We sell flat-pack hallway furniture and have no shoe storage for narrow halls.
We need a shoe cabinet with three flip-down doors, one above another, that a household can put together itself.

1. Capacity: at least 15 pairs of low adult shoes, each shoe up to 260 mm long, 90 mm wide and 65 mm high at the instep. Tell us the longest shoe that fits.
2. Room: at most 700 mm wide and 1,200 mm high. Shut, nothing may stand more than 300 mm from the wall, handles included. With a door open, at most 500 mm.
3. Load: 5 kg of shoes behind each door and 15 kg on top.
4. Each door works on its own. It stays shut when shut and open when open, without being held, and opens with a pull of 30 N or less.
5. A 200 N pull on the handle of an open door breaks nothing, and a 200 N pull on any handle does not tip the cabinet. The buyer may drill the wall.
6. Life: 10,000 openings with a full load.
7. Looks: door faces flush with the cabinet's front, no fixings showing on them, and no gap round a shut door over 8 mm.
8. Handles must interchange with common furniture handles: M4 screws at 96 mm centres.
9. At least 35 mm clear beneath for sweeping.
10. Packing: 25 kg at most, and no piece over 1,200 mm long or 400 mm wide. Two adults assemble it with hand tools and a drill for the wall.
11. Indoor use, with shoes that are sometimes damp, so the inside must air.
12. Volume: 20,000 cabinets a year.

We are a furniture maker with saws, routers, drilling, edging and a paint line. Regular suppliers cover plastic moulding and extrusion, metal casting, pressing, turning and wire work, plating, solid timber, glass, textiles and standard furniture fittings.

# The design

## A 260 mm shoe in a 300 mm hallway

The shoe is nearly as long as the cabinet may be deep. Laid flat on a shelf it needs 260 mm, plus 15 for a door, 20 for the back and its wall fixing, and 26 for a handle: 321 mm. So the shoes stand toe down, in bins that tilt out with the doors.

The body is 240 mm deep, or 266 mm with handles. Each bin has two rows, one behind the other. The lugs that hold the front leave 512 mm of width in the front row, enough for five 90 mm shoes. Three bins with two rows of five make 30 shoes.

| Choice | Alternative | Why it loses |
|---|---|---|
| Tilting bins | Flat shelves behind doors | 321 mm deep against 300 |
| Pivot 85 mm up the front | Hinge at its lower edge | Opened to 70°, a 331 mm front reaches 331 × sin 70° = 311 mm out, 551 mm from the wall |
| Two short pins | A rod right through | It would cross the front row of shoes |
| Back in two halves | One sheet | 581 mm wide against 400 |
| Screwed to the wall | Free-standing | A pull of about 23 N tips it |

## Where each door turns

The pivot lies 32 mm behind the front's face and 85 mm above its lower edge. At 70° the upper edge stands 210 mm out from the cabinet, 450 mm from the wall. The front then slopes 20° and the middle board 40° above horizontal, so shoes are pushed in downhill, toe first.

The price is at the lower edge, which dips as it swings in. With its 1.5 mm rounding it sweeps a radius of 90.4 mm, a dip of 5.4 mm. The lowest front therefore has a 7 mm gap. Between fronts the gap is 4 mm, and the front below has its upper inner edge rounded to 6 mm. That leaves 1.3 mm of clearance, where a square edge would leave 0.2 mm.

The top sags under its load, so the gap below it is 7 mm too. Three 331 mm fronts and their gaps fill 1,015 mm. Two 15 mm boards and 40 mm feet bring the height to 1,085 mm.

## Staying shut without a latch

The boards put the bin's centre of mass behind the pivot when shut, so gravity closes it. Past about 22° (an estimate, empty) gravity opens it.

A peg in each side, 181 mm above the pivot, is the stop both ways. The bracket's rim passes under it between two blocks: the front block sets the door flush, the rear one stops it at 70°.

## What a 200 N pull does

The handle is 198 mm from the pivot and the peg 181 mm, so each peg takes 200 × 198 / 181 / 2 = 109 N. On the rear block, 16.7 mm wide at its narrowest and 3 mm thick without its ribs, that is a nominal 109 × 9 / (3 × 16.7² / 6) = 7 MPa.

The pull has parts of 68 N forward and 188 N down. With the pegs' 219 N and about 90 N of bin and shoes, each pivot carries half of √(151² + 278²), or 160 N.

That load acts 6 mm off the side, on a socket 15 mm across and 12 mm deep. The bore sees 160 / (15 × 12) + 6 × 160 × 12 / (15 × 12²) = 6 MPa, which is why the socket goes 12 mm into a 15 mm board.

The top handle is 1,015 mm above the floor. Even with its 223 N of weight centred in its depth, 105 mm behind the front of the feet, the cabinet tips at 223 × 105 / 1,015 = 23 N. A rail under the top takes two wall screws, at about 98 N each for a 200 N pull.

## Pieces and how they are made

| Piece | Material | Process | What it asks of the shape |
|---|---|---|---|
| Sides, top, bottom | MDF, 15 mm | Cut, routed, bored, painted | Blind bores; grooves in top and bottom stop short of the ends |
| Fronts | MDF, 15 mm | Cut, grooved, bored, painted | Screw pilots 12.5 mm deep, so the face stays whole |
| Wall rail | MDF, 15 mm | Sawn, jig-drilled, painted | Drilled alike both ways round |
| Shoe boards, bin floors | MDF, 12 mm | Sawn, end-drilled, painted | Central pilots |
| Back halves | MDF, 3 mm | Sawn, drilled, painted | A hole at both ends |
| Skirting packers, 55 mm square | MDF, 3 and 12 mm | Sawn, drilled, painted | A hole in the middle |
| Back strip | PVC | Extruded, sawn | Even 1 mm wall |
| Left and right brackets | ABS | Injection moulded | Drafted ribs; a slide for the lug holes |
| Sockets, pins, pegs | Acetal | Injection moulded | Straight pull, cored |
| Handles | Zinc | Die cast, tapped, tumbled, chromed | Draft; metal round the threads |
| Feet | Beech | Sawn, drilled, painted | Screw across the grain |

MDF's dense edges can be rounded and painted without edging. At 60,000 a year of each hand, a moulded bracket joins bearing, stop, board seats and lugs in one piece. Acetal pins run well in ABS.

## Bought parts

Few kinds, so the buyer sorts little:

- 16 dowels, 6 × 30 mm
- 4 cams with bolts
- 42 screws, 3.5 × 16 mm
- 8 screws, 5 × 50 mm
- 6 M4 × 22 mm handle screws
- 2 wall screws with plugs
- 2 longer wall screws, 4 × 80 mm, for use with the packers

## Order of assembly

1. The factory presses sockets and pegs into the sides.
2. The rail goes between the sides on dowels.
3. The feet go on the bottom, and the bottom is screwed to the sides.
4. The back halves and their strip slide down the grooves.
5. The top drops onto its dowels and the cams pull it down.
6. The rail is screwed to the wall through holes in the back, with packers behind it if there is a skirting board.
7. Each bin is built up, offered in tilted, and hung on two pins, each locked by a screw.

## Check against the brief

1. **Shoes:** 15 pairs fit by width, with one pair in each bin split between the rows. Room for a 65 mm instep is to be tested, as is length: the estimate is about 285 mm for low shoes in both rows. Boots and bulky trainers do not fit.
2. **Room:** met: 600 mm wide of 700, 1,085 mm high of 1,200, 266 mm deep shut of 300 and 450 mm open of 500. The thickest skirting packing, 33 mm, makes those depths 299 and 483 mm.
3. **Load:** 150 N spread over the top bends it about 2 mm at first; creep under a lasting load is to be tested. MDF's creep factor of about 2.25 would take it to 2 × 3.25 = 6.5 mm, 2.5 mm more than a gap like those between the fronts, so the gap below it is 7 mm. Half a millimetre to spare is slim, but the sum leaves out the rail, which holds up the top's rear edge. Bins to be tested at 5 kg.
4. **Staying put and pull:** missed, as an open bin can swing shut. Each door does work on its own, on its own pins and 1.3 mm clear of the next. The pull is to be tested: estimates are 4 N to open empty and up to 23 N loaded. Open, an empty bin holds with about 1.5 Nm, of which 50 N shared over the boards takes 1.25. Two weak spots: over about 19 N on the floor board alone can swing an open bin shut, and a slim, slippery 285 mm shoe alone in the rear row can hold it about 1° ajar. Before release, the length we state for that row must come down to one that lets the bin shut, or the rear board must move. A catch must hold each bin open with over 50 × 1.5 / 19 − 1.5 = 2.4 Nm, which makes it about 12 N harder to shut. Its kind and place have to be worked out together with the stop buffers, which shift the open position.
5. **200 N pull:** to be tested. By the figures above the pivots and rear stop blocks are moderately loaded; the bracket's lugs, their screws and the handle are the pieces to watch. Tipping is met only when screwed to a wall that holds 98 N a screw.
6. **10,000 openings:** missed, as nothing damps the fall. A loaded bin that is dropped every time works the brackets near ABS's fatigue strength, by estimate. Each rear stop block needs a rubber buffer, its thickness to be found by test, at the cost of a little opening angle. The 10,000 openings are to be tested with the buffers in.
7. **Looks:** met: faces flush, no fixings showing, gaps of 2 to 4 mm at the sides, as the bin floats, 4 mm between the fronts, 7 mm at the top and bottom, against 8 mm allowed. Those two gaps are visibly wider, the price of the sag and the dip.
8. **Handles:** met, M4 at 96 mm.
9. **Sweeping:** met, 40 mm against 35.
10. **Packing and assembly:** sizes met, with the longest piece 1,026 mm of 1,200 and the widest 331 mm of 400. The packed weight is to be checked: the cabinet is 22.7 kg and the skirting packers with their screws 0.2 kg, which leaves 2.1 kg for the carton and the parts still to be added. Hanging the bins takes both people and a long screwdriver. The rail lies flush with the rear edges, so a skirting board needs packing behind it and longer screws. Both come in the carton: until it is screwed on, the cabinet tips at 23 N. Each screw has three 3 mm and two 12 mm packers, which make up any multiple of 3 mm to 33 mm. Through all five, a 4 × 80 mm screw still goes 80 − 15 − 33 = 32 mm into the wall, past the end of its 30 mm plug. Through a single 3 mm one it goes 62 mm in, so its hole is drilled 65 mm deep. A skirting board over 300 − 266 = 34 mm thick would push the handles past the depth allowed.
11. **Airing:** the open gaps let air through and every board is painted; drying to be tested.
12. **Volume:** the processes suit 20,000 sets a year, but capacity isn't shown. At 19 MDF boards a set, besides the packers, that is 380,000 boards a year, to be set against what our saws, drilling and paint line can take.

## Open points

Not yet in the model that follows, and all needed before its release:

- the catches for open bins
- the stop buffers
- the cure for the rear row, a shorter stated shoe length or a moved rear board
- the skirting packers and their screws, in the sizes given above

design.py (build123d, millimetres) builds the pieces and their assembly, and ends with product, the parts list, where each made piece names the folder of its shop programs. Its other words: bodies: what moves as one, the first standing still; joins: how the copies of a body hold; joints: a tree, each at 0 in the pose drawn; holds_by: the pair that keeps a setting, or hand, or load; stops: copies that meet at the end of a range; order: each copy with the way it comes from, and how far; show: about six seconds of the product at work; stands: false if it is held, hung or bolted down; mounted: what a wall, door or bench holds; carries: the load of its use; yearly: how many are made in a year; spec: the ratings, loads, sizes and flows of such a product; tolerances: datums, sizes and fits that matter, by piece.

FILE: design.py
"""Flat-pack shoe cabinet with three tilting flaps."""
from build123d import *


WIDTH, DEPTH, HEIGHT, BOARD = 600, 240, 1045, 15
INNER_W, INNER_H = WIDTH - 2 * BOARD, HEIGHT - 2 * BOARD
EDGE_R = 1
FOOT_W, FOOT_D, FOOT_H, FOOT_R = 50, 30, 40, 1.5
FOOT_X, FOOT_INSET = 257, 30
FEET = [(x, y) for x in (-FOOT_X, FOOT_X) for y in (FOOT_INSET, DEPTH - FOOT_INSET)]
FOOT_DOWEL, FOOT_PILOT_DEPTH = 15, 36  # a dowel beside its screw keeps each foot square
FOOT_DOWELS = [(x + (FOOT_DOWEL if x < 0 else -FOOT_DOWEL), y) for x, y in FEET]

# Back and wall rail
BACK_T, BACK_W, BACK_H = 3, 290, INNER_H + 11.2
GROOVE_Y, GROOVE_W, GROOVE_DEPTH, GROOVE_L = 221, 3.5, 6, 586
STRIP_W, STRIP_WALL, STRIP_SLOT, STRIP_L = 16, 1, 3.4, INNER_H - 0.8
RAIL_H, RAIL_Y, RAIL_DOWEL_X = 55, DEPTH - BOARD / 2, 192
BACK_X = (BACK_W + STRIP_WALL) / 2
WALL_SCREW_X, WALL_SCREW_D, WALL_SCREW_L, PLUG_D, PLUG_L = BACK_X, 4, 50, 6, 30
ACCESS_D, ACCESS_Z = 15, GROOVE_DEPTH + INNER_H - RAIL_H / 2  # a wall screw and its driver pass through each back half
ACCESS_HOLES = (BACK_H - ACCESS_Z, ACCESS_Z)

# Carcass joints, on the 32 system
JOINT_X, FIXING_Y, DOWEL_Y = (WIDTH - BOARD) / 2, (36, 196), (68, 164)
FIXINGS = [(x, y) for x in (-JOINT_X, JOINT_X) for y in FIXING_Y]
DOWELS = [(x, y) for x in (-JOINT_X, JOINT_X) for y in DOWEL_Y]
RAIL_DOWELS = [(x, RAIL_Y) for x in (-RAIL_DOWEL_X, RAIL_DOWEL_X)]
DOWEL_D, DOWEL_L, DOWEL_IN_FACE = 6, 30, 12
FACE_DEPTH, EDGE_DEPTH = 12.5, 18  # blind holes in a board's face, dowel holes in its edge
CAM_D, CAM_H, CAM_DEPTH, CAM_DROP, BOLT_HOLE, BOLT_PILOT = 15, 11.5, 12, 34, 8, 5  # 15 cam, 34 bolt
CAM_TURN = 100  # degrees until its track bears on the bolt's head; it is tightened on from there
LONG_D, LONG_L, LONG_PILOT, LONG_PILOT_DEPTH = 5, 50, 3.5, 38
CLEAR = 0.5  # a clearance hole over its screw
SCREW_D, SCREW_L, SCREW_PILOT, PILOT_DEPTH = 3.5, 16, 2.5, 12.5
HEAD_RISE = 4  # a short screw's head above the board's face, which leaves 3 over its tip

# Fronts
FLAPS, FRONT_W, FRONT_H, FRONT_R = 3, 564, 331, 1.5  # this height leaves 7 under the top, which sags
GAP, LOW_GAP = 4, 7  # a front's lower edge dips as it swings in
NOSE_R = 6  # on the upper inner edge, which the front above swings past
PIVOT_Y, PIVOT_RISE, OPEN = 32, 85, 70  # behind the face, above the lower edge, degrees
PIVOT_Z = [LOW_GAP + PIVOT_RISE + k * (FRONT_H + GAP) for k in range(FLAPS)]
BACKSET = PIVOT_Y - BOARD
FLOOR_GROOVE_Y, FLOOR_GROOVE_W, FLOOR_GROOVE_DEPTH = 10.5, 13, 5  # carries the flap's floor along its length

# Bow handle
HANDLE_CENTRES, HANDLE_THREAD, HANDLE_SCREW_L = 96, 4, 22  # M4 at the standard 96 centres
HANDLE_DROP, HANDLE_L, HANDLE_OUT, HANDLE_TIP = 48, 124, 26, 4  # below the front's upper edge; length; height of bow and tips
HANDLE_ROWS = [(0, -3.5, 5.5), (26, -2.5, 6), (HANDLE_CENTRES / 2, 0, 8.5), (HANDLE_L / 2, 2, 6.5)]  # along, up, width
HANDLE_R, HANDLE_TAPER = 1.5, 0.5
GRIP_L, GRIP_OUT, GRIP_SINK, GRIP_R = 88, 21.5, 3, 1  # the arch for the fingers
POCKET_X, POCKET_Y, POCKET_D, POCKET_DEPTH = 55, 1, 4, 5  # under each foot
TAP_DRILL, TAP_DEPTH, TAP_DRILL_DEPTH = 3.3, 8.5, 10
HANDLE_HOLES = [(x, FRONT_H - HANDLE_DROP) for x in (-HANDLE_CENTRES / 2, HANDLE_CENTRES / 2)]

# Pivot and stop
PIN_D, PIN_PLAY, END_PLAY = 12, 0.3, 1
FLANGE_D, FLANGE_T, HUB_D, HUB_H = 20, 2, 18, 6
SHANK_L, SHANK_WALL, SHANK_TIGHT = 12, 2, 0.3  # sockets and pegs are pressed so deep into the side
CRUSH_RIBS, CRUSH_R, CRUSH_BITE = 8, 0.6, 0.4  # round each shank; each stands so far into the board
SOCKET_D, BOSS_D, BOSS_PILOT, BOSS_L = 15, 7, 2.8, 8.5  # the pivot's screw bites into the socket's boss
KEY_AF, KEY_PLAY, KEY_L, LEAD_IN = 7.5, 0.2, 3, 0.5
PEG_D, PEG_H, PEG_WALL, PEG_RISE = 15, 12, 2.5, 181
PEG_SHANK_D, PEG_FLANGE_D, PEG_FLANGE_T = 20, 26, 1.5
TAPER = 0.15  # the draft of these small mouldings, on the radius

# Tilt bracket, about its pivot: x to the rear, y up, z into the flap
WALL, RIB, RIB_H, ROOT_R, DRAFT = 3, 2, 7, 0.8, 1
RIM_R, BLOCK_R, BLOCK_ROOT_R, WINDOW_RIM_R, WINDOW_R = 172, 187, 6, 146, 6
REAR_EDGES = [((69, -90), 34), ((116, -58), 56)]  # a point on each and its slope
WINDOWS = [[(10, -20), (10, -58), (32, -60), (32, -20)], [(2, 16), (20, 16), (76, 170), (2, 170)],
           [(46, -63), (82, -63), (112, 18), (46, -12)], [(54, 12), (124, 44), (144, 94), (110, 165)]]
LUG_Y, LUG_W, LUG_T, LUG_CHEEK, LUG_L, LUG_SCREW = (-44, 124, 154), 18, 4, 9, 26, 18
GUSSET_Y, GUSSET_L = LUG_Y[-1] + (LUG_W - RIB) / 2, 42  # the top lug's upper cheek runs out into the plate
SHELF_T, SHELF_L, SLOT_W, TAB_L = 12, FRONT_W - 2 * WALL, 12.4, 15
SHELF_W, FLOOR_W, SHELF_PILOT_DEPTH = 120, 90, 15
# A board's leading edge and its slope. The rows nest toe down: low shoes 295 long in front, 285 behind
FLOOR_SEAT, MIDDLE_SEAT, REAR_SEAT = ((-21, -74.5), -4), ((35, 15), 70), ((149, 57), -112)
SEATS = [(FLOOR_SEAT, FLOOR_W), (MIDDLE_SEAT, SHELF_W), (REAR_SEAT, SHELF_W)]
SHELF_SCREWS = [(Location(*seat) * Pos(width / 2, 0)).position for seat, width in SEATS]
LUG_PILOTS = [(side * (FRONT_W / 2 - LUG_SCREW), PIVOT_RISE + y) for side in (-1, 1) for y in LUG_Y]

# Holes in a side, from its front edge and above its lower end
SOCKET_BORES = [(PIVOT_Y, z) for z in PIVOT_Z]
PEG_BORES = [(PIVOT_Y, z + PEG_RISE) for z in PIVOT_Z]
CAM_BORES = [(y, INNER_H - CAM_DROP) for y in FIXING_Y]
RAIL_BORE = (RAIL_Y, INNER_H - RAIL_H / 2)
END_HOLES = [(0, DOWEL_Y, DOWEL_D, EDGE_DEPTH), (0, FIXING_Y, LONG_PILOT, LONG_PILOT_DEPTH),  # which end, places, size, depth
             (INNER_H, DOWEL_Y, DOWEL_D, EDGE_DEPTH), (INNER_H, FIXING_Y, BOLT_HOLE, CAM_DROP)]

MIN, MID, MAX = Align.MIN, Align.CENTER, Align.MAX


def countersink(d, depth):
    """Clearance hole and seat for a countersunk wood screw, at the current locations."""
    CounterSinkHole((d + CLEAR) / 2, d, depth, counter_sink_angle=90)


def turned(*outline):
    """A round piece from its outline of (radius, z)."""
    with BuildPart() as piece:
        with BuildSketch(Plane.XZ):
            with BuildLine():
                Polyline(*outline, close=True)
            make_face()
        revolve(axis=Axis.Z)
    return piece.part


def make_left_side():
    """Lies with its inner face on z = 0, its front edge on x = 0."""
    with BuildPart() as side:
        Box(DEPTH, INNER_H, BOARD, align=(MIN, MIN, MAX))
        fillet(side.edges().filter_by(Axis.Y).group_by(Axis.X)[0], EDGE_R)
        with Locations((GROOVE_Y, 0)):
            Box(GROOVE_W, INNER_H, GROOVE_DEPTH, align=(MID, MIN, MAX), mode=Mode.SUBTRACT)
        for places, d, depth in ((SOCKET_BORES, SOCKET_D, FACE_DEPTH), (PEG_BORES, PEG_SHANK_D, FACE_DEPTH),
                                 (CAM_BORES, CAM_D, CAM_DEPTH), ([RAIL_BORE], DOWEL_D, FACE_DEPTH)):
            with Locations(*places):
                Hole(d / 2, depth)
        for end, places, d, depth in END_HOLES:
            with Locations(*[Location((x, end, -BOARD / 2), (-90 if end else 90, 0, 0)) for x in places]):
                Hole(d / 2, depth)
    return side.part


def make_right_side():
    return mirror(make_left_side(), about=Plane.YZ)


def deck():
    """What top and bottom share. The inner face lies on z = 0, the front edge on y = 0."""
    with BuildPart() as panel:
        Box(WIDTH, DEPTH, BOARD, align=(MID, MIN, MAX))
        fillet(panel.edges() - panel.edges().filter_by(Axis.Z), EDGE_R)
        with BuildSketch():
            with Locations((0, GROOVE_Y)):
                SlotOverall(GROOVE_L, GROOVE_W)
        extrude(amount=-GROOVE_DEPTH, mode=Mode.SUBTRACT)
        with Locations(*DOWELS):
            Hole(DOWEL_D / 2, FACE_DEPTH)
    return panel.part


def make_top():
    with BuildPart() as top:
        add(deck())
        with Locations(*RAIL_DOWELS):
            Hole(DOWEL_D / 2, FACE_DEPTH)
        with Locations(*FIXINGS):
            Hole(BOLT_PILOT / 2, PILOT_DEPTH)
    return top.part


def make_bottom():
    with BuildPart() as bottom:
        add(deck())
        with Locations(*[Location((x, y, -BOARD), (180, 0, 0)) for x, y in FIXINGS]):
            countersink(LONG_D, BOARD)
        with Locations(*FEET):
            countersink(LONG_D, BOARD)
        with Locations(*[Location((x, y, -BOARD), (180, 0, 0)) for x, y in FOOT_DOWELS]):
            Hole(DOWEL_D / 2, FACE_DEPTH)
    return bottom.part


def make_wall_rail():
    """Drilled alike on both edges and both faces, so that it fits any way round."""
    with BuildPart() as rail:
        Box(INNER_W, RAIL_H, BOARD)
        with Locations(*[Location((end * INNER_W / 2, 0, 0), (0, end * 90, 0)) for end in (-1, 1)]):
            Hole(DOWEL_D / 2, EDGE_DEPTH)
        with Locations(Rot(), Rot(X=180)):
            with Locations(*[Location((x, RAIL_H / 2, 0), (-90, 0, 0)) for x, _ in RAIL_DOWELS]):
                Hole(DOWEL_D / 2, EDGE_DEPTH)
            with Locations((-WALL_SCREW_X, 0, BOARD / 2), (WALL_SCREW_X, 0, BOARD / 2)):
                countersink(WALL_SCREW_D, BOARD)
    return rail.part


def make_back():
    """Pierced at both ends, so that it fits any way round."""
    with BuildPart() as back:
        Box(BACK_W, BACK_T, BACK_H, align=(MID, MID, MIN))
        with Locations(*[Location((0, 0, z), (90, 0, 0)) for z in ACCESS_HOLES]):
            Hole(ACCESS_D / 2)
    return back.part


def make_back_strip():
    with BuildPart() as strip:
        with BuildSketch():
            Rectangle(STRIP_W, STRIP_SLOT + 2 * STRIP_WALL)
            with GridLocations(STRIP_W + STRIP_WALL, 0, 2, 1):
                Rectangle(STRIP_W, STRIP_SLOT, mode=Mode.SUBTRACT)
        extrude(amount=STRIP_L)
    return strip.part


def make_foot():
    """The grain runs along x, across the screw."""
    with BuildPart() as foot:
        Box(FOOT_W, FOOT_D, FOOT_H, align=(MID, MID, MAX))
        fillet(foot.edges().filter_by(Axis.X), FOOT_R)
        Hole(LONG_PILOT / 2, FOOT_PILOT_DEPTH)
        with Locations((FOOT_DOWEL, 0)):
            Hole(DOWEL_D / 2, EDGE_DEPTH)
    return foot.part


def make_front():
    """Lies with its inner face on z = 0, its lower edge on y = 0."""
    with BuildPart() as front:
        Box(FRONT_W, FRONT_H, BOARD, align=(MID, MIN, MAX))
        fillet(front.edges() - front.edges().filter_by(Axis.Z), FRONT_R)
        with BuildSketch(Plane.YZ):
            with Locations((FRONT_H - NOSE_R, -NOSE_R)):
                Rectangle(NOSE_R, NOSE_R, align=(MIN, MIN))
                Circle(NOSE_R, mode=Mode.SUBTRACT)
            with Locations((FLOOR_GROOVE_Y, 0)):
                Rectangle(FLOOR_GROOVE_W, FLOOR_GROOVE_DEPTH, align=(MID, MAX))
        extrude(amount=FRONT_W / 2, both=True, mode=Mode.SUBTRACT)
        with Locations(*LUG_PILOTS):
            Hole(SCREW_PILOT / 2, PILOT_DEPTH)
        with Locations(*HANDLE_HOLES):
            Hole((HANDLE_THREAD + CLEAR) / 2)
    return front.part


def shelf(width):
    with BuildPart() as board:
        Box(SHELF_L, width, SHELF_T, align=(MID, MIN, MID))
        fillet(board.edges().filter_by(Axis.X), EDGE_R)
        with Locations(*[Location((side * SHELF_L / 2, width / 2, 0), (0, side * 90, 0)) for side in (-1, 1)]):
            Hole(SCREW_PILOT / 2, SHELF_PILOT_DEPTH)
    return board.part


def make_shoe_board():
    return shelf(SHELF_W)


def make_flap_floor():
    return shelf(FLOOR_W)


def rib(outline, height):
    """A drafted wall that stands on the bracket's plate."""
    with BuildPart() as wall:
        extrude(outline, height, dir=(0, 0, 1))
        draft(wall.faces() - wall.faces().filter_by(Axis.Z), Plane.XY, DRAFT)
    return Pos(Z=WALL) * wall.part


def make_left_bracket():
    """A fan-shaped plate. The stop peg runs along its rim, between a block at each end."""
    far, seat_w = 4 * RIM_R, SLOT_W + 2 * RIB
    with BuildSketch() as track:  # the room that the peg sweeps
        opened = Rot(Z=-OPEN)
        Polygon((-PEG_D / 2, 0), *[(opened * Pos(PEG_D / 2, y)).position for y in (0, far)], (-PEG_D / 2, far), align=None)
        Circle(RIM_R, mode=Mode.SUBTRACT)
        fillet(track.vertices().sort_by_distance((0, 0, 0))[:2], BLOCK_ROOT_R)
    with BuildPart() as bracket:
        with BuildSketch() as plate:
            Circle(BLOCK_R)
            add(track.sketch, mode=Mode.SUBTRACT)
            with Locations(Location(*FLOOR_SEAT) * Pos(0, -seat_w / 2 - RIB / 2), *[Location(*edge) for edge in REAR_EDGES]):
                Rectangle(far, far, align=(MID, MAX), mode=Mode.SUBTRACT)
        extrude(amount=WALL)
        with BuildSketch() as windows:
            for corners in WINDOWS:
                Polygon(*corners, align=None)
            Circle(WINDOW_RIM_R, mode=Mode.INTERSECT)
            fillet(windows.vertices(), WINDOW_R)
        extrude(amount=WALL, mode=Mode.SUBTRACT)

        with BuildSketch(mode=Mode.PRIVATE) as rim:  # runs along rim and blocks, open where the middle board slides in
            add(offset(track.sketch, RIB, kind=Kind.INTERSECTION, mode=Mode.PRIVATE))
            add(plate.sketch, mode=Mode.INTERSECT)
            with Locations(Location(*MIDDLE_SEAT)):
                Rectangle(far, seat_w, align=(MIN, MID), mode=Mode.SUBTRACT)
        with BuildSketch(mode=Mode.PRIVATE) as tabs:  # a fork and two tabs for each board
            for seat, width in SEATS:
                with Locations(Location(*seat)):
                    with Locations((-RIB, 0), (width - TAB_L - SHELF_T / 2, 0)):
                        Rectangle(TAB_L, seat_w, align=(MIN, MID))
                    Rectangle(width, SLOT_W, align=(MIN, MID), mode=Mode.SUBTRACT)
        with BuildSketch(mode=Mode.PRIVATE) as flange:  # lies on the front
            with Locations((-BACKSET, LUG_Y[0])):
                Rectangle(2 * RIB, PEG_RISE - LUG_Y[0], align=(MID, MIN))
        with BuildSketch(mode=Mode.PRIVATE) as lugs:  # each between two cheeks
            with Locations(*[(-BACKSET, y) for y in LUG_Y]):
                Rectangle(2 * LUG_CHEEK, LUG_W)
                with Locations((LUG_T, 0)):
                    Rectangle(LUG_CHEEK, LUG_W - 2 * RIB, align=(MIN, MID), mode=Mode.SUBTRACT)
            with Locations((-BACKSET, GUSSET_Y)):
                Rectangle(GUSSET_L, RIB, align=(MIN, MID))
        Cylinder(HUB_D / 2, HUB_H, align=(MID, MID, MIN))
        fillet(bracket.edges(Select.LAST).group_by(Axis.Z)[0], ROOT_R)
        add([rib(flange.face(), RIB_H)] + [rib(outline, LUG_L - WALL) for outline in lugs.faces()])
        fillet(bracket.edges(Select.LAST).group_by(Axis.Z)[0], ROOT_R)
        with BuildSketch(Plane.XZ.offset(-GUSSET_Y)):  # the gusset's slope
            toe = GUSSET_L + ROOT_R - BACKSET
            Polygon((LUG_CHEEK - BACKSET, LUG_L), (toe, WALL), (toe, LUG_L), align=None)
        extrude(amount=RIB, both=True, mode=Mode.SUBTRACT)
        add([rib(outline, RIB_H) for outline in rim.faces() + tabs.faces()])
        split(bisect_by=Plane.YZ.offset(-BACKSET))

        with Locations(*[Location((HEAD_RISE - BACKSET, y, LUG_SCREW), (0, 90, 0)) for y in LUG_Y]):
            countersink(SCREW_D, HEAD_RISE)
        with BuildSketch(Plane.XY.offset(LUG_SCREW - CLEAR)):  # each head's seat runs out to the lug's tip, so that it leaves the mould
            with Locations(*[(HEAD_RISE - BACKSET, y) for y in LUG_Y]):
                Trapezoid(2 * SCREW_D, SCREW_D / 2, 45, rotation=90, align=(MID, MIN))
        extrude(amount=LUG_CHEEK, taper=-DRAFT, mode=Mode.SUBTRACT)
        with Locations(*[Location(place, (180, 0, 0)) for place in SHELF_SCREWS]):
            countersink(SCREW_D, WALL)
        with Locations((0, 0, HUB_H)):
            CounterSinkHole((PIN_D + PIN_PLAY) / 2, PIN_D / 2 + 2 * LEAD_IN, counter_sink_angle=90)
    return bracket.part


def make_right_bracket():
    return mirror(make_left_bracket(), about=Plane.YZ)


def make_pivot_pin():
    """Seats on the socket before its flange can pinch the bracket. Its hexagon keeps it from turning and undoing its screw."""
    under = FLANGE_T + HUB_H + 2 * END_PLAY
    top = under + FLANGE_T
    with BuildPart() as pin:
        add(turned((0, FLANGE_T), (PIN_D / 2, FLANGE_T), (PIN_D / 2, under), (FLANGE_D / 2, under), (FLANGE_D / 2, top), (0, top)))
        with BuildSketch(Plane.XY.offset(FLANGE_T)):
            RegularPolygon(KEY_AF / 2, 6, major_radius=False)
        extrude(amount=-KEY_L)
        chamfer(pin.edges().group_by(Axis.Z)[0], LEAD_IN)
        add(turned((0, top), (SCREW_D + CLEAR, top), (SCREW_D + CLEAR / 2, HEAD_RISE + CLEAR / 2), (0, HEAD_RISE - SCREW_D)), mode=Mode.SUBTRACT)
        Hole((SCREW_D + CLEAR) / 2)
    return pin.part


def flanged_shank(d, flange_d, flange_t):
    """Its ribs bite into a bore in the side. z = 0 is the side's inner face."""
    with BuildPart() as shank:
        Cylinder(flange_d / 2, flange_t, align=(MID, MID, MIN))
        Cone((d + SHANK_TIGHT) / 2 - TAPER, (d + SHANK_TIGHT) / 2, SHANK_L, align=(MID, MID, MAX))
        chamfer(shank.edges().sort_by(Axis.Z)[0], LEAD_IN)
        with PolarLocations(d / 2 + CRUSH_BITE - CRUSH_R, CRUSH_RIBS):
            Cone(CRUSH_R - TAPER, CRUSH_R, SHANK_L - LEAD_IN, align=(MID, MID, MAX))
    return shank.part


def make_stop_peg():
    """Hollow from below. Its flange reaches under the bracket's rim, so that it cannot work out."""
    outer, inner, bore = PEG_D / 2, PEG_D / 2 - PEG_WALL, PEG_SHANK_D / 2 - PEG_WALL
    with BuildPart() as peg:
        add(flanged_shank(PEG_SHANK_D, PEG_FLANGE_D, PEG_FLANGE_T))
        add(turned((0, PEG_FLANGE_T), (outer, PEG_FLANGE_T), (outer - TAPER, PEG_H), (0, PEG_H)))
        fillet(peg.edges(Select.LAST).filter_by(GeomType.CIRCLE), ROOT_R)
        add(turned((0, -SHANK_L), (bore + TAPER, -SHANK_L), (bore, -PEG_FLANGE_T), (inner, -PEG_FLANGE_T),
                   (inner - TAPER, PEG_H - PEG_WALL), (0, PEG_H - PEG_WALL)), mode=Mode.SUBTRACT)
    return peg.part


def make_pivot_socket():
    """Cored from below, round a boss for the pivot's screw."""
    boss, bore, roof = BOSS_D / 2, SOCKET_D / 2 - SHANK_WALL, BOSS_L - SHANK_L
    with BuildPart() as socket:
        add(flanged_shank(SOCKET_D, FLANGE_D, FLANGE_T))
        add(turned((boss, -SHANK_L), (bore + TAPER, -SHANK_L), (bore, roof), (boss + TAPER, roof)), mode=Mode.SUBTRACT)
        with BuildSketch(Plane.XY.offset(FLANGE_T)):
            RegularPolygon((KEY_AF + KEY_PLAY) / 2, 6, major_radius=False)
        extrude(amount=-KEY_L - KEY_PLAY, mode=Mode.SUBTRACT)
        chamfer(socket.faces().sort_by(Axis.Z)[-1].inner_wires()[0].edges(), LEAD_IN)
        Cone(BOSS_PILOT / 2 - TAPER, BOSS_PILOT / 2, SHANK_L, align=(MID, MID, MAX), mode=Mode.SUBTRACT)
    return socket.part

def make_handle(tapped=True):
    """Stands on z = 0, its screws on the x axis. The bow is slimmest in the middle, and sags there."""
    half, rows = HANDLE_L / 2, [(-x, y, w) for x, y, w in HANDLE_ROWS[:0:-1]] + HANDLE_ROWS
    with BuildPart() as handle:
        for z, less in ((0, 0), (HANDLE_OUT + 1, HANDLE_TAPER)):
            with BuildSketch(Plane.XY.offset(z)) as face:
                with BuildLine():
                    lower, upper = [Spline([(x * (1 - less / half), y + side * (w / 2 - less)) for x, y, w in rows]) for side in (-1, 1)]
                    Line(lower @ 0, upper @ 0)
                    Line(lower @ 1, upper @ 1)
                make_face()
                fillet(face.vertices(), HANDLE_R + 0.5)
        loft()
        with BuildSketch(Plane.XZ):
            with BuildLine():
                bow = ThreePointArc((-half, HANDLE_TIP), (0, HANDLE_OUT), (half, HANDLE_TIP))
                Polyline(bow @ 1, (half, 0), (-half, 0), bow @ 0)
            make_face()
        extrude(amount=half, both=True, mode=Mode.INTERSECT)
        fillet(handle.faces().sort_by(Axis.Z)[-1].edges(), HANDLE_R)
        with BuildSketch(Plane.XZ):  # room for the fingers
            with Locations((0, -GRIP_SINK)):
                Ellipse(GRIP_L / 2, GRIP_OUT + GRIP_SINK)
        extrude(amount=half, both=True, mode=Mode.SUBTRACT)
        fillet(handle.faces(Select.LAST).filter_by(GeomType.EXTRUSION).edges().filter_by(GeomType.BSPLINE), GRIP_R)
        with BuildSketch():  # a pocket cores out each foot
            with Locations((-POCKET_X, POCKET_Y), (POCKET_X, POCKET_Y)):
                Circle(POCKET_D / 2)
        extrude(amount=POCKET_DEPTH, taper=3 * DRAFT, mode=Mode.SUBTRACT)
        if tapped:
            with GridLocations(HANDLE_CENTRES, 0, 2, 1):
                Hole(HANDLE_THREAD / 2, TAP_DEPTH)
                Hole(TAP_DRILL / 2, TAP_DRILL_DEPTH)
    return handle.part


# Bought fittings, threads plain


def cross_recess(piece, top, size):
    with BuildPart() as driven:
        add(piece)
        with Locations((0, 0, top)):
            Box(size, size / 5, size * 0.6, mode=Mode.SUBTRACT)
            Box(size / 5, size, size * 0.6, mode=Mode.SUBTRACT)
    return driven.part


def make_wood_screw(d, length):
    return cross_recess(turned((0, 0), (d, 0), (d / 2, -d / 2), (d / 2, 1.2 * d - length), (0, -length)), 0, d)


def make_handle_screw():
    """ISO 7045 pan head."""
    r = HANDLE_THREAD / 2
    return cross_recess(turned((0, 3.1), (2.5, 3.1), (4, 1.4), (4, 0), (r, 0), (r, -HANDLE_SCREW_L), (0, -HANDLE_SCREW_L)), 3.1, 4.4)


def make_dowel():
    with BuildPart() as dowel:
        Cylinder(DOWEL_D / 2, DOWEL_L)
        chamfer(dowel.edges().filter_by(GeomType.CIRCLE), 1)
    return dowel.part


def make_cam_bolt():
    thread_and_collar = [(0, -11), (3.1, -11), (3.1, 0), (3.75, 0), (3.75, 1.5), (3, 1.5)]
    neck_and_head = [(3, 24.9), (2, 25.9), (2, 29.9), (3.4, 30.4), (3.4, 31.6), (2.6, 32.4), (0, 32.4)]
    return cross_recess(turned(*thread_and_collar, *neck_and_head), 32.4, 4)


def make_cam():
    """Its off-centre track draws the bolt's head in; the mouth looks along +x."""
    track_r, track_off, roof, neck, mouth, sweep = 5, 1.1, 3, 4.6, 7.4, 200
    with BuildPart() as cam:
        Cylinder(CAM_D / 2, CAM_H, align=(MID, MID, MAX))
        with Locations((track_off, 0, -roof)):
            Cylinder(track_r, CAM_H, align=(MID, MID, MAX), mode=Mode.SUBTRACT)
        with Locations((0, 0, -BOARD / 2)):
            Cylinder(CAM_D, neck, arc_size=sweep, align=(Align.NONE, Align.NONE, MID), mode=Mode.SUBTRACT)
        with Locations((0, 0, (mouth - BOARD) / 2)):
            Box(CAM_D, mouth, CAM_H, align=(MIN, MID, MAX), mode=Mode.SUBTRACT)
    return cross_recess(cam.part, 0, 7.5)


def make_wall_plug():
    return turned((1.5, 0), (5, 0), (5, -1), (PLUG_D / 2, -1), (PLUG_D / 2, -PLUG_L), (1.5, -PLUG_L))


# Places
BASE_Z, TOP_Z = FOOT_H + BOARD, FOOT_H + BOARD + INNER_H
LEFT, RIGHT = 1, -1
DOWN, FORWARD, REARWARD = Rot(Y=180), Rot(X=90), Rot(X=90, Y=180)
AXES = [Pos(0, PIVOT_Y, BASE_Z + z) for z in PIVOT_Z]
FRONTS = [axis * Pos(0, -BACKSET, -PIVOT_RISE) * REARWARD for axis in AXES]
BOTTOM, TOP = Pos(Z=BASE_Z), Pos(Z=TOP_Z) * DOWN
RAIL = Pos(0, RAIL_Y, TOP_Z - RAIL_H / 2) * FORWARD


def inward(hand, span):
    """A face at the left or right end of a span, which looks toward the middle."""
    return Plane((-hand * span / 2, 0, 0), x_dir=(0, hand, 0), z_dir=(hand, 0, 0)).location


def on_sides(places):
    return [Pos(0, y, BASE_Z + z) * inward(hand, INNER_W) for y, z in places for hand in (LEFT, RIGHT)]


def in_seat(seat):
    (y, z), slope = seat
    return Pos(0, y, z) * Rot(X=slope)


if __name__ == "__main__":
    back, foot, front, handle = make_back(), make_foot(), make_front(), make_handle()
    left_bracket, right_bracket, shoe_board, floor = make_left_bracket(), make_right_bracket(), make_shoe_board(), make_flap_floor()
    socket, pin, peg, plug = make_pivot_socket(), make_pivot_pin(), make_stop_peg(), make_wall_plug()
    screw, long_screw, wall_screw = make_wood_screw(SCREW_D, SCREW_L), make_wood_screw(LONG_D, LONG_L), make_wood_screw(WALL_SCREW_D, WALL_SCREW_L)
    handle_screw, dowel, cam, cam_bolt = make_handle_screw(), Pos(Z=DOWEL_L / 2 - DOWEL_IN_FACE) * make_dowel(), make_cam(), make_cam_bolt()
    assembly = Compound(children=[
        Pos(Z=BASE_Z) * inward(LEFT, INNER_W) * make_left_side(),  # Left side-1
        Pos(Z=BASE_Z) * inward(RIGHT, INNER_W) * make_right_side(),  # Right side-1
        TOP * make_top(),  # Top-1
        BOTTOM * make_bottom(),  # Bottom-1
        RAIL * make_wall_rail(),  # Wall rail-1
        *[Pos(side * BACK_X, GROOVE_Y, BASE_Z - GROOVE_DEPTH) * back for side in (-1, 1)],  # Back
        Pos(0, GROOVE_Y, BASE_Z) * make_back_strip(),  # Back strip-1
        *[Pos(x, y, FOOT_H) * Rot(Z=0 if x < 0 else 180) * foot for x, y in FEET],  # Foot
        *[BOTTOM * Pos(x, y) * long_screw for x, y in FEET],  # Foot screw
        *[Pos(x, y, FOOT_H) * DOWN * long_screw for x, y in FIXINGS],  # Carcass screw
        *[place * dowel for place in on_sides([RAIL_BORE])],  # Dowel
        *[BOTTOM * Pos(x, y) * dowel for x, y in DOWELS],  # Dowel
        *[TOP * Pos(x, y) * dowel for x, y in DOWELS + RAIL_DOWELS],  # Dowel
        *[Pos(x, y, FOOT_H) * DOWN * dowel for x, y in FOOT_DOWELS],  # Dowel
        *[TOP * Pos(x, y) * cam_bolt for x, y in FIXINGS],  # Cam bolt
        *[place * Rot(Z=90 - CAM_TURN) * cam for place in on_sides(CAM_BORES)],  # Cam
        *[RAIL * Pos(x, 0, BOARD / 2) * wall_screw for x in (-WALL_SCREW_X, WALL_SCREW_X)],  # Wall screw
        *[RAIL * Pos(x, 0, -BOARD / 2) * plug for x in (-WALL_SCREW_X, WALL_SCREW_X)],  # Wall plug
        *[place * socket for place in on_sides(SOCKET_BORES)],  # Pivot socket
        *[place * pin for place in on_sides(SOCKET_BORES)],  # Pivot pin
        *[place * Pos(Z=HEAD_RISE) * screw for place in on_sides(SOCKET_BORES)],  # Pivot screw
        *[place * peg for place in on_sides(PEG_BORES)],  # Stop peg
        *[place * front for place in FRONTS],  # Front
        *[place * Pos(0, FRONT_H - HANDLE_DROP, -BOARD) * DOWN * handle for place in FRONTS],  # Handle
        *[place * Pos(x, y) * handle_screw for place in FRONTS for x, y in HANDLE_HOLES],  # Handle screw
        *[axis * inward(LEFT, FRONT_W) * left_bracket for axis in AXES],  # Left bracket
        *[axis * inward(RIGHT, FRONT_W) * right_bracket for axis in AXES],  # Right bracket
        *[place * Pos(x, y, HEAD_RISE) * screw for place in FRONTS for x, y in LUG_PILOTS],  # Lug screw
        *[axis * in_seat(FLOOR_SEAT) * floor for axis in AXES],  # Flap floor
        *[axis * in_seat(seat) * shoe_board for axis in AXES for seat in (MIDDLE_SEAT, REAR_SEAT)],  # Shoe board
        *[axis * Pos(0, p.X, p.Y) * inward(hand, FRONT_W) * DOWN * screw for axis in AXES for hand in (LEFT, RIGHT) for p in SHELF_SCREWS],  # Board screw
    ])


def copies(name, *numbers):
    return [f"{name}-{n}" for n in numbers]


def of_flap(name, flap, each=1):
    """The copies of a piece that belong to one flap."""
    return copies(name, *range((flap - 1) * each + 1, flap * each + 1))


def put(names, way, travel=40):
    return {"put": names, "from": way, "travel": travel}


def along(seat):
    return list(Vector(0, 1, 0).rotate(Axis.X, seat[1]))


def side_steps(name, first, way):
    numbers = range(first, 2 * FLAPS + 1, 2)
    return [{"put": [name]}, put(copies("Pivot socket", *numbers) + copies("Stop peg", *numbers), way), put(copies("Dowel", first), way)]


def from_inside(name, hand, *way_out):
    """A fitting that goes into a side from within the cabinet."""
    return {"put": [name], "path": [[60 * hand, 0, 0], *way_out]}


def cam_steps():
    """Each cam drops over its bolt's head and is turned tight."""
    return [{**from_inside(f"Cam-{n}", hand, [0, -DEPTH, 0]), "turn": {"at": list(place.position), "axis": [hand, 0, 0], "angle": CAM_TURN}}
            for n, place, hand in zip(FOUR, on_sides(CAM_BORES), (LEFT, RIGHT) * 2)]


def flap_steps(k):
    boards, screws = of_flap("Shoe board", k, 2), of_flap("Board screw", k, 6)
    pins, pin_screws = of_flap("Pivot pin", k, 2), of_flap("Pivot screw", k, 2)
    way_out = [[0, 0, FRONT_H], [0, -DEPTH, 0]] if k < FLAPS else []
    return [{"group": f"flap {k}", "steps": [
                {"put": [f"Front-{k}"]}, put([f"Left bracket-{k}", f"Right bracket-{k}"], REAR), put(of_flap("Lug screw", k, 6), REAR, 220),
                put([f"Handle-{k}"], FORE), put(of_flap("Handle screw", k, 2), REAR, 220),
                put([f"Flap floor-{k}"], along(FLOOR_SEAT), 200), put(boards[:1], along(MIDDLE_SEAT), 250), put(boards[1:], along(REAR_SEAT), 250),
                put(screws[:3], WEST), put(screws[3:], EAST)]},
            {**put([f"@flap {k}"], FORE, 260), "turn": {"at": list(AXES[k - 1].position), "axis": EAST, "angle": 45}},  # it goes in tilted
            *[from_inside(name, hand, *way_out) for names in (pins, pin_screws) for name, hand in zip(names, (LEFT, RIGHT))]]


def made(folder, material, finish):
    return {"folder": folder, "material": material, "finish": finish}


def thread(male, d, pitch, start, end):
    return {"male": male, "d": d, "pitch": pitch, "from": [0, 0, start], "to": [0, 0, end]}


EAST, WEST, REAR, FORE, ABOVE, BELOW = [1, 0, 0], [-1, 0, 0], [0, 1, 0], [0, -1, 0], [0, 0, 1], [0, 0, -1]
HAND = 200  # a hand's full force, newtons
NUMBERS, FOUR = range(1, FLAPS + 1), (1, 2, 3, 4)
PANELS = ("Left side", "Right side", "Top", "Bottom", "Wall rail", "Back", "Front", "Shoe board", "Flap floor")
FLAP_PIECES = {"Front": 1, "Handle": 1, "Handle screw": 2, "Left bracket": 1, "Right bracket": 1,
               "Lug screw": 6, "Flap floor": 1, "Shoe board": 2, "Board screw": 6}

product = {
    "name": "Shoe cabinet with three flip-down doors",
    "yearly": 20000,
    "pieces": {
        **{name: made(name.lower().replace(" ", "_"), "MDF", "white paint") for name in PANELS},
        "Back strip": made("back_strip", "PVC", "white plastic"),
        "Foot": made("foot", "beech", "white paint"),
        "Handle": made("handle", "zinc", "chrome"),
        "Left bracket": made("left_bracket", "ABS", "light grey plastic"),
        "Right bracket": made("right_bracket", "ABS", "light grey plastic"),
        "Pivot socket": made("pivot_socket", "acetal (POM)", "white plastic"),
        "Pivot pin": made("pivot_pin", "acetal (POM)", "white plastic"),
        "Stop peg": made("stop_peg", "acetal (POM)", "white plastic"),
        **{name: {"bought": f"WOOD {SCREW_D}x{SCREW_L}"} for name in ("Lug screw", "Board screw", "Pivot screw")},
        **{name: {"bought": f"WOOD {LONG_D}x{LONG_L}"} for name in ("Carcass screw", "Foot screw")},
        "Wall screw": {"bought": f"WOOD {WALL_SCREW_D}x{WALL_SCREW_L}"},
        "Handle screw": {"bought": f"ISO7045 M{HANDLE_THREAD}x{HANDLE_SCREW_L}"},
        "Dowel": {"bought": "wood dowel 6 x 30, beech, plain", "material": "beech", "finish": "beech", "grams": 0.6},
        "Cam": {"bought": "cabinet cam fitting 15 x 11.5, board 15, for bolt 24 or 34, zinc", "material": "zinc", "finish": "zinc", "grams": 7},
        "Cam bolt": {"bought": "cam connector bolt 34, wood thread, 5 mm hole, for 15 mm cam", "material": "zinc steel", "finish": "zinc steel",
                     "grams": 8.7, "threads": [thread(True, 6.2, -2.2, 0, -11)]},
        "Wall plug": {"bought": "nylon wall plug 6 x 30 with collar", "material": "PA6", "finish": "grey plastic", "grams": 0.6},
    },
    "bodies": {"carcass": ["Bottom-1"],
               **{f"flap {k}": [copy for name, each in FLAP_PIECES.items() for copy in of_flap(name, k, each)] for k in NUMBERS}},
    "joins": [[f"{name}-{n}", "Left side-1" if n % 2 else "Right side-1", "press"]
              for name in ("Pivot socket", "Stop peg") for n in range(1, 2 * FLAPS + 1)],
    "joints": [{"name": f"tilt {k}", "type": "hinge", "on": "carcass", "moves": f"flap {k}", "at": list(axis.position),
                "axis": EAST, "range": [0, OPEN], "holds_by": "hand"}  # past balance, its own weight holds it on either stop
               for k, axis in zip(NUMBERS, AXES)],
    "stops": [{"joint": f"tilt {k}", "at": angle, "between": [f"{hand} bracket-{k}", peg]}
              for k in NUMBERS for angle in (0, OPEN) for hand, peg in zip(("Left", "Right"), of_flap("Stop peg", k, 2))],
    "order": [
        *side_steps("Left side-1", 1, EAST),
        put(["Wall rail-1"], EAST),
        {"group": "right side", "steps": side_steps("Right side-1", 2, WEST)}, put(["@right side"], EAST),
        {"group": "base", "steps": [{"put": ["Bottom-1"]}, put(copies("Dowel", *range(13, 17)), BELOW), put(copies("Foot", *FOUR), BELOW),
                                    put(copies("Foot screw", *FOUR), ABOVE, 100), put(copies("Dowel", *range(3, 7)), ABOVE)]},
        put(["@base"], BELOW), put(copies("Carcass screw", *FOUR), BELOW, 100),
        *[put([name], ABOVE, HEIGHT) for name in ("Back-1", "Back strip-1", "Back-2")],
        put(copies("Dowel", *range(7, 13)), ABOVE),
        {"group": "top", "steps": [{"put": ["Top-1"]}, put(copies("Cam bolt", *FOUR), BELOW)]}, put(["@top"], ABOVE, 60), *cam_steps(),
        put(copies("Wall plug", 1, 2), REAR),  # they sit in the wall, and the carcass is set against them
        put(copies("Wall screw", 1, 2), FORE, 300),  # they stay in reach over the open top flap
        *[step for k in NUMBERS for step in flap_steps(k)],
    ],
    "show": [*[{"move": {f"tilt {k}": OPEN}, "seconds": 1.2} for k in NUMBERS],
             *[{"move": {f"tilt {k}": 0}, "seconds": 0.9} for k in reversed(NUMBERS)]],
    "carries": [{"on": [f"Flap floor-{k}", *of_flap("Shoe board", k, 2)], "newtons": 50} for k in NUMBERS] + [{"on": ["Top-1"], "newtons": 150}],
    "stands": False,  # its feet carry it, and it is screwed to the wall so that a pull on a handle cannot tip it
    "mounted": copies("Wall plug", 1, 2),
    "tolerances": {name: {"features": [{"at": [end * SHELF_L / 2, FLOOR_W / 4, 0], "place": 0.3} for end in (-1, 1)]}
                   for name in ("Shoe board", "Flap floor")},
    "spec": {"size": [WIDTH, None, FOOT_H + HEIGHT], "grams": 22700,
             "loads": [{"joint": "tilt 3", "newtons": HAND}, {"on": "Handle-3", "newtons": HAND, "way": FORE}]},
}
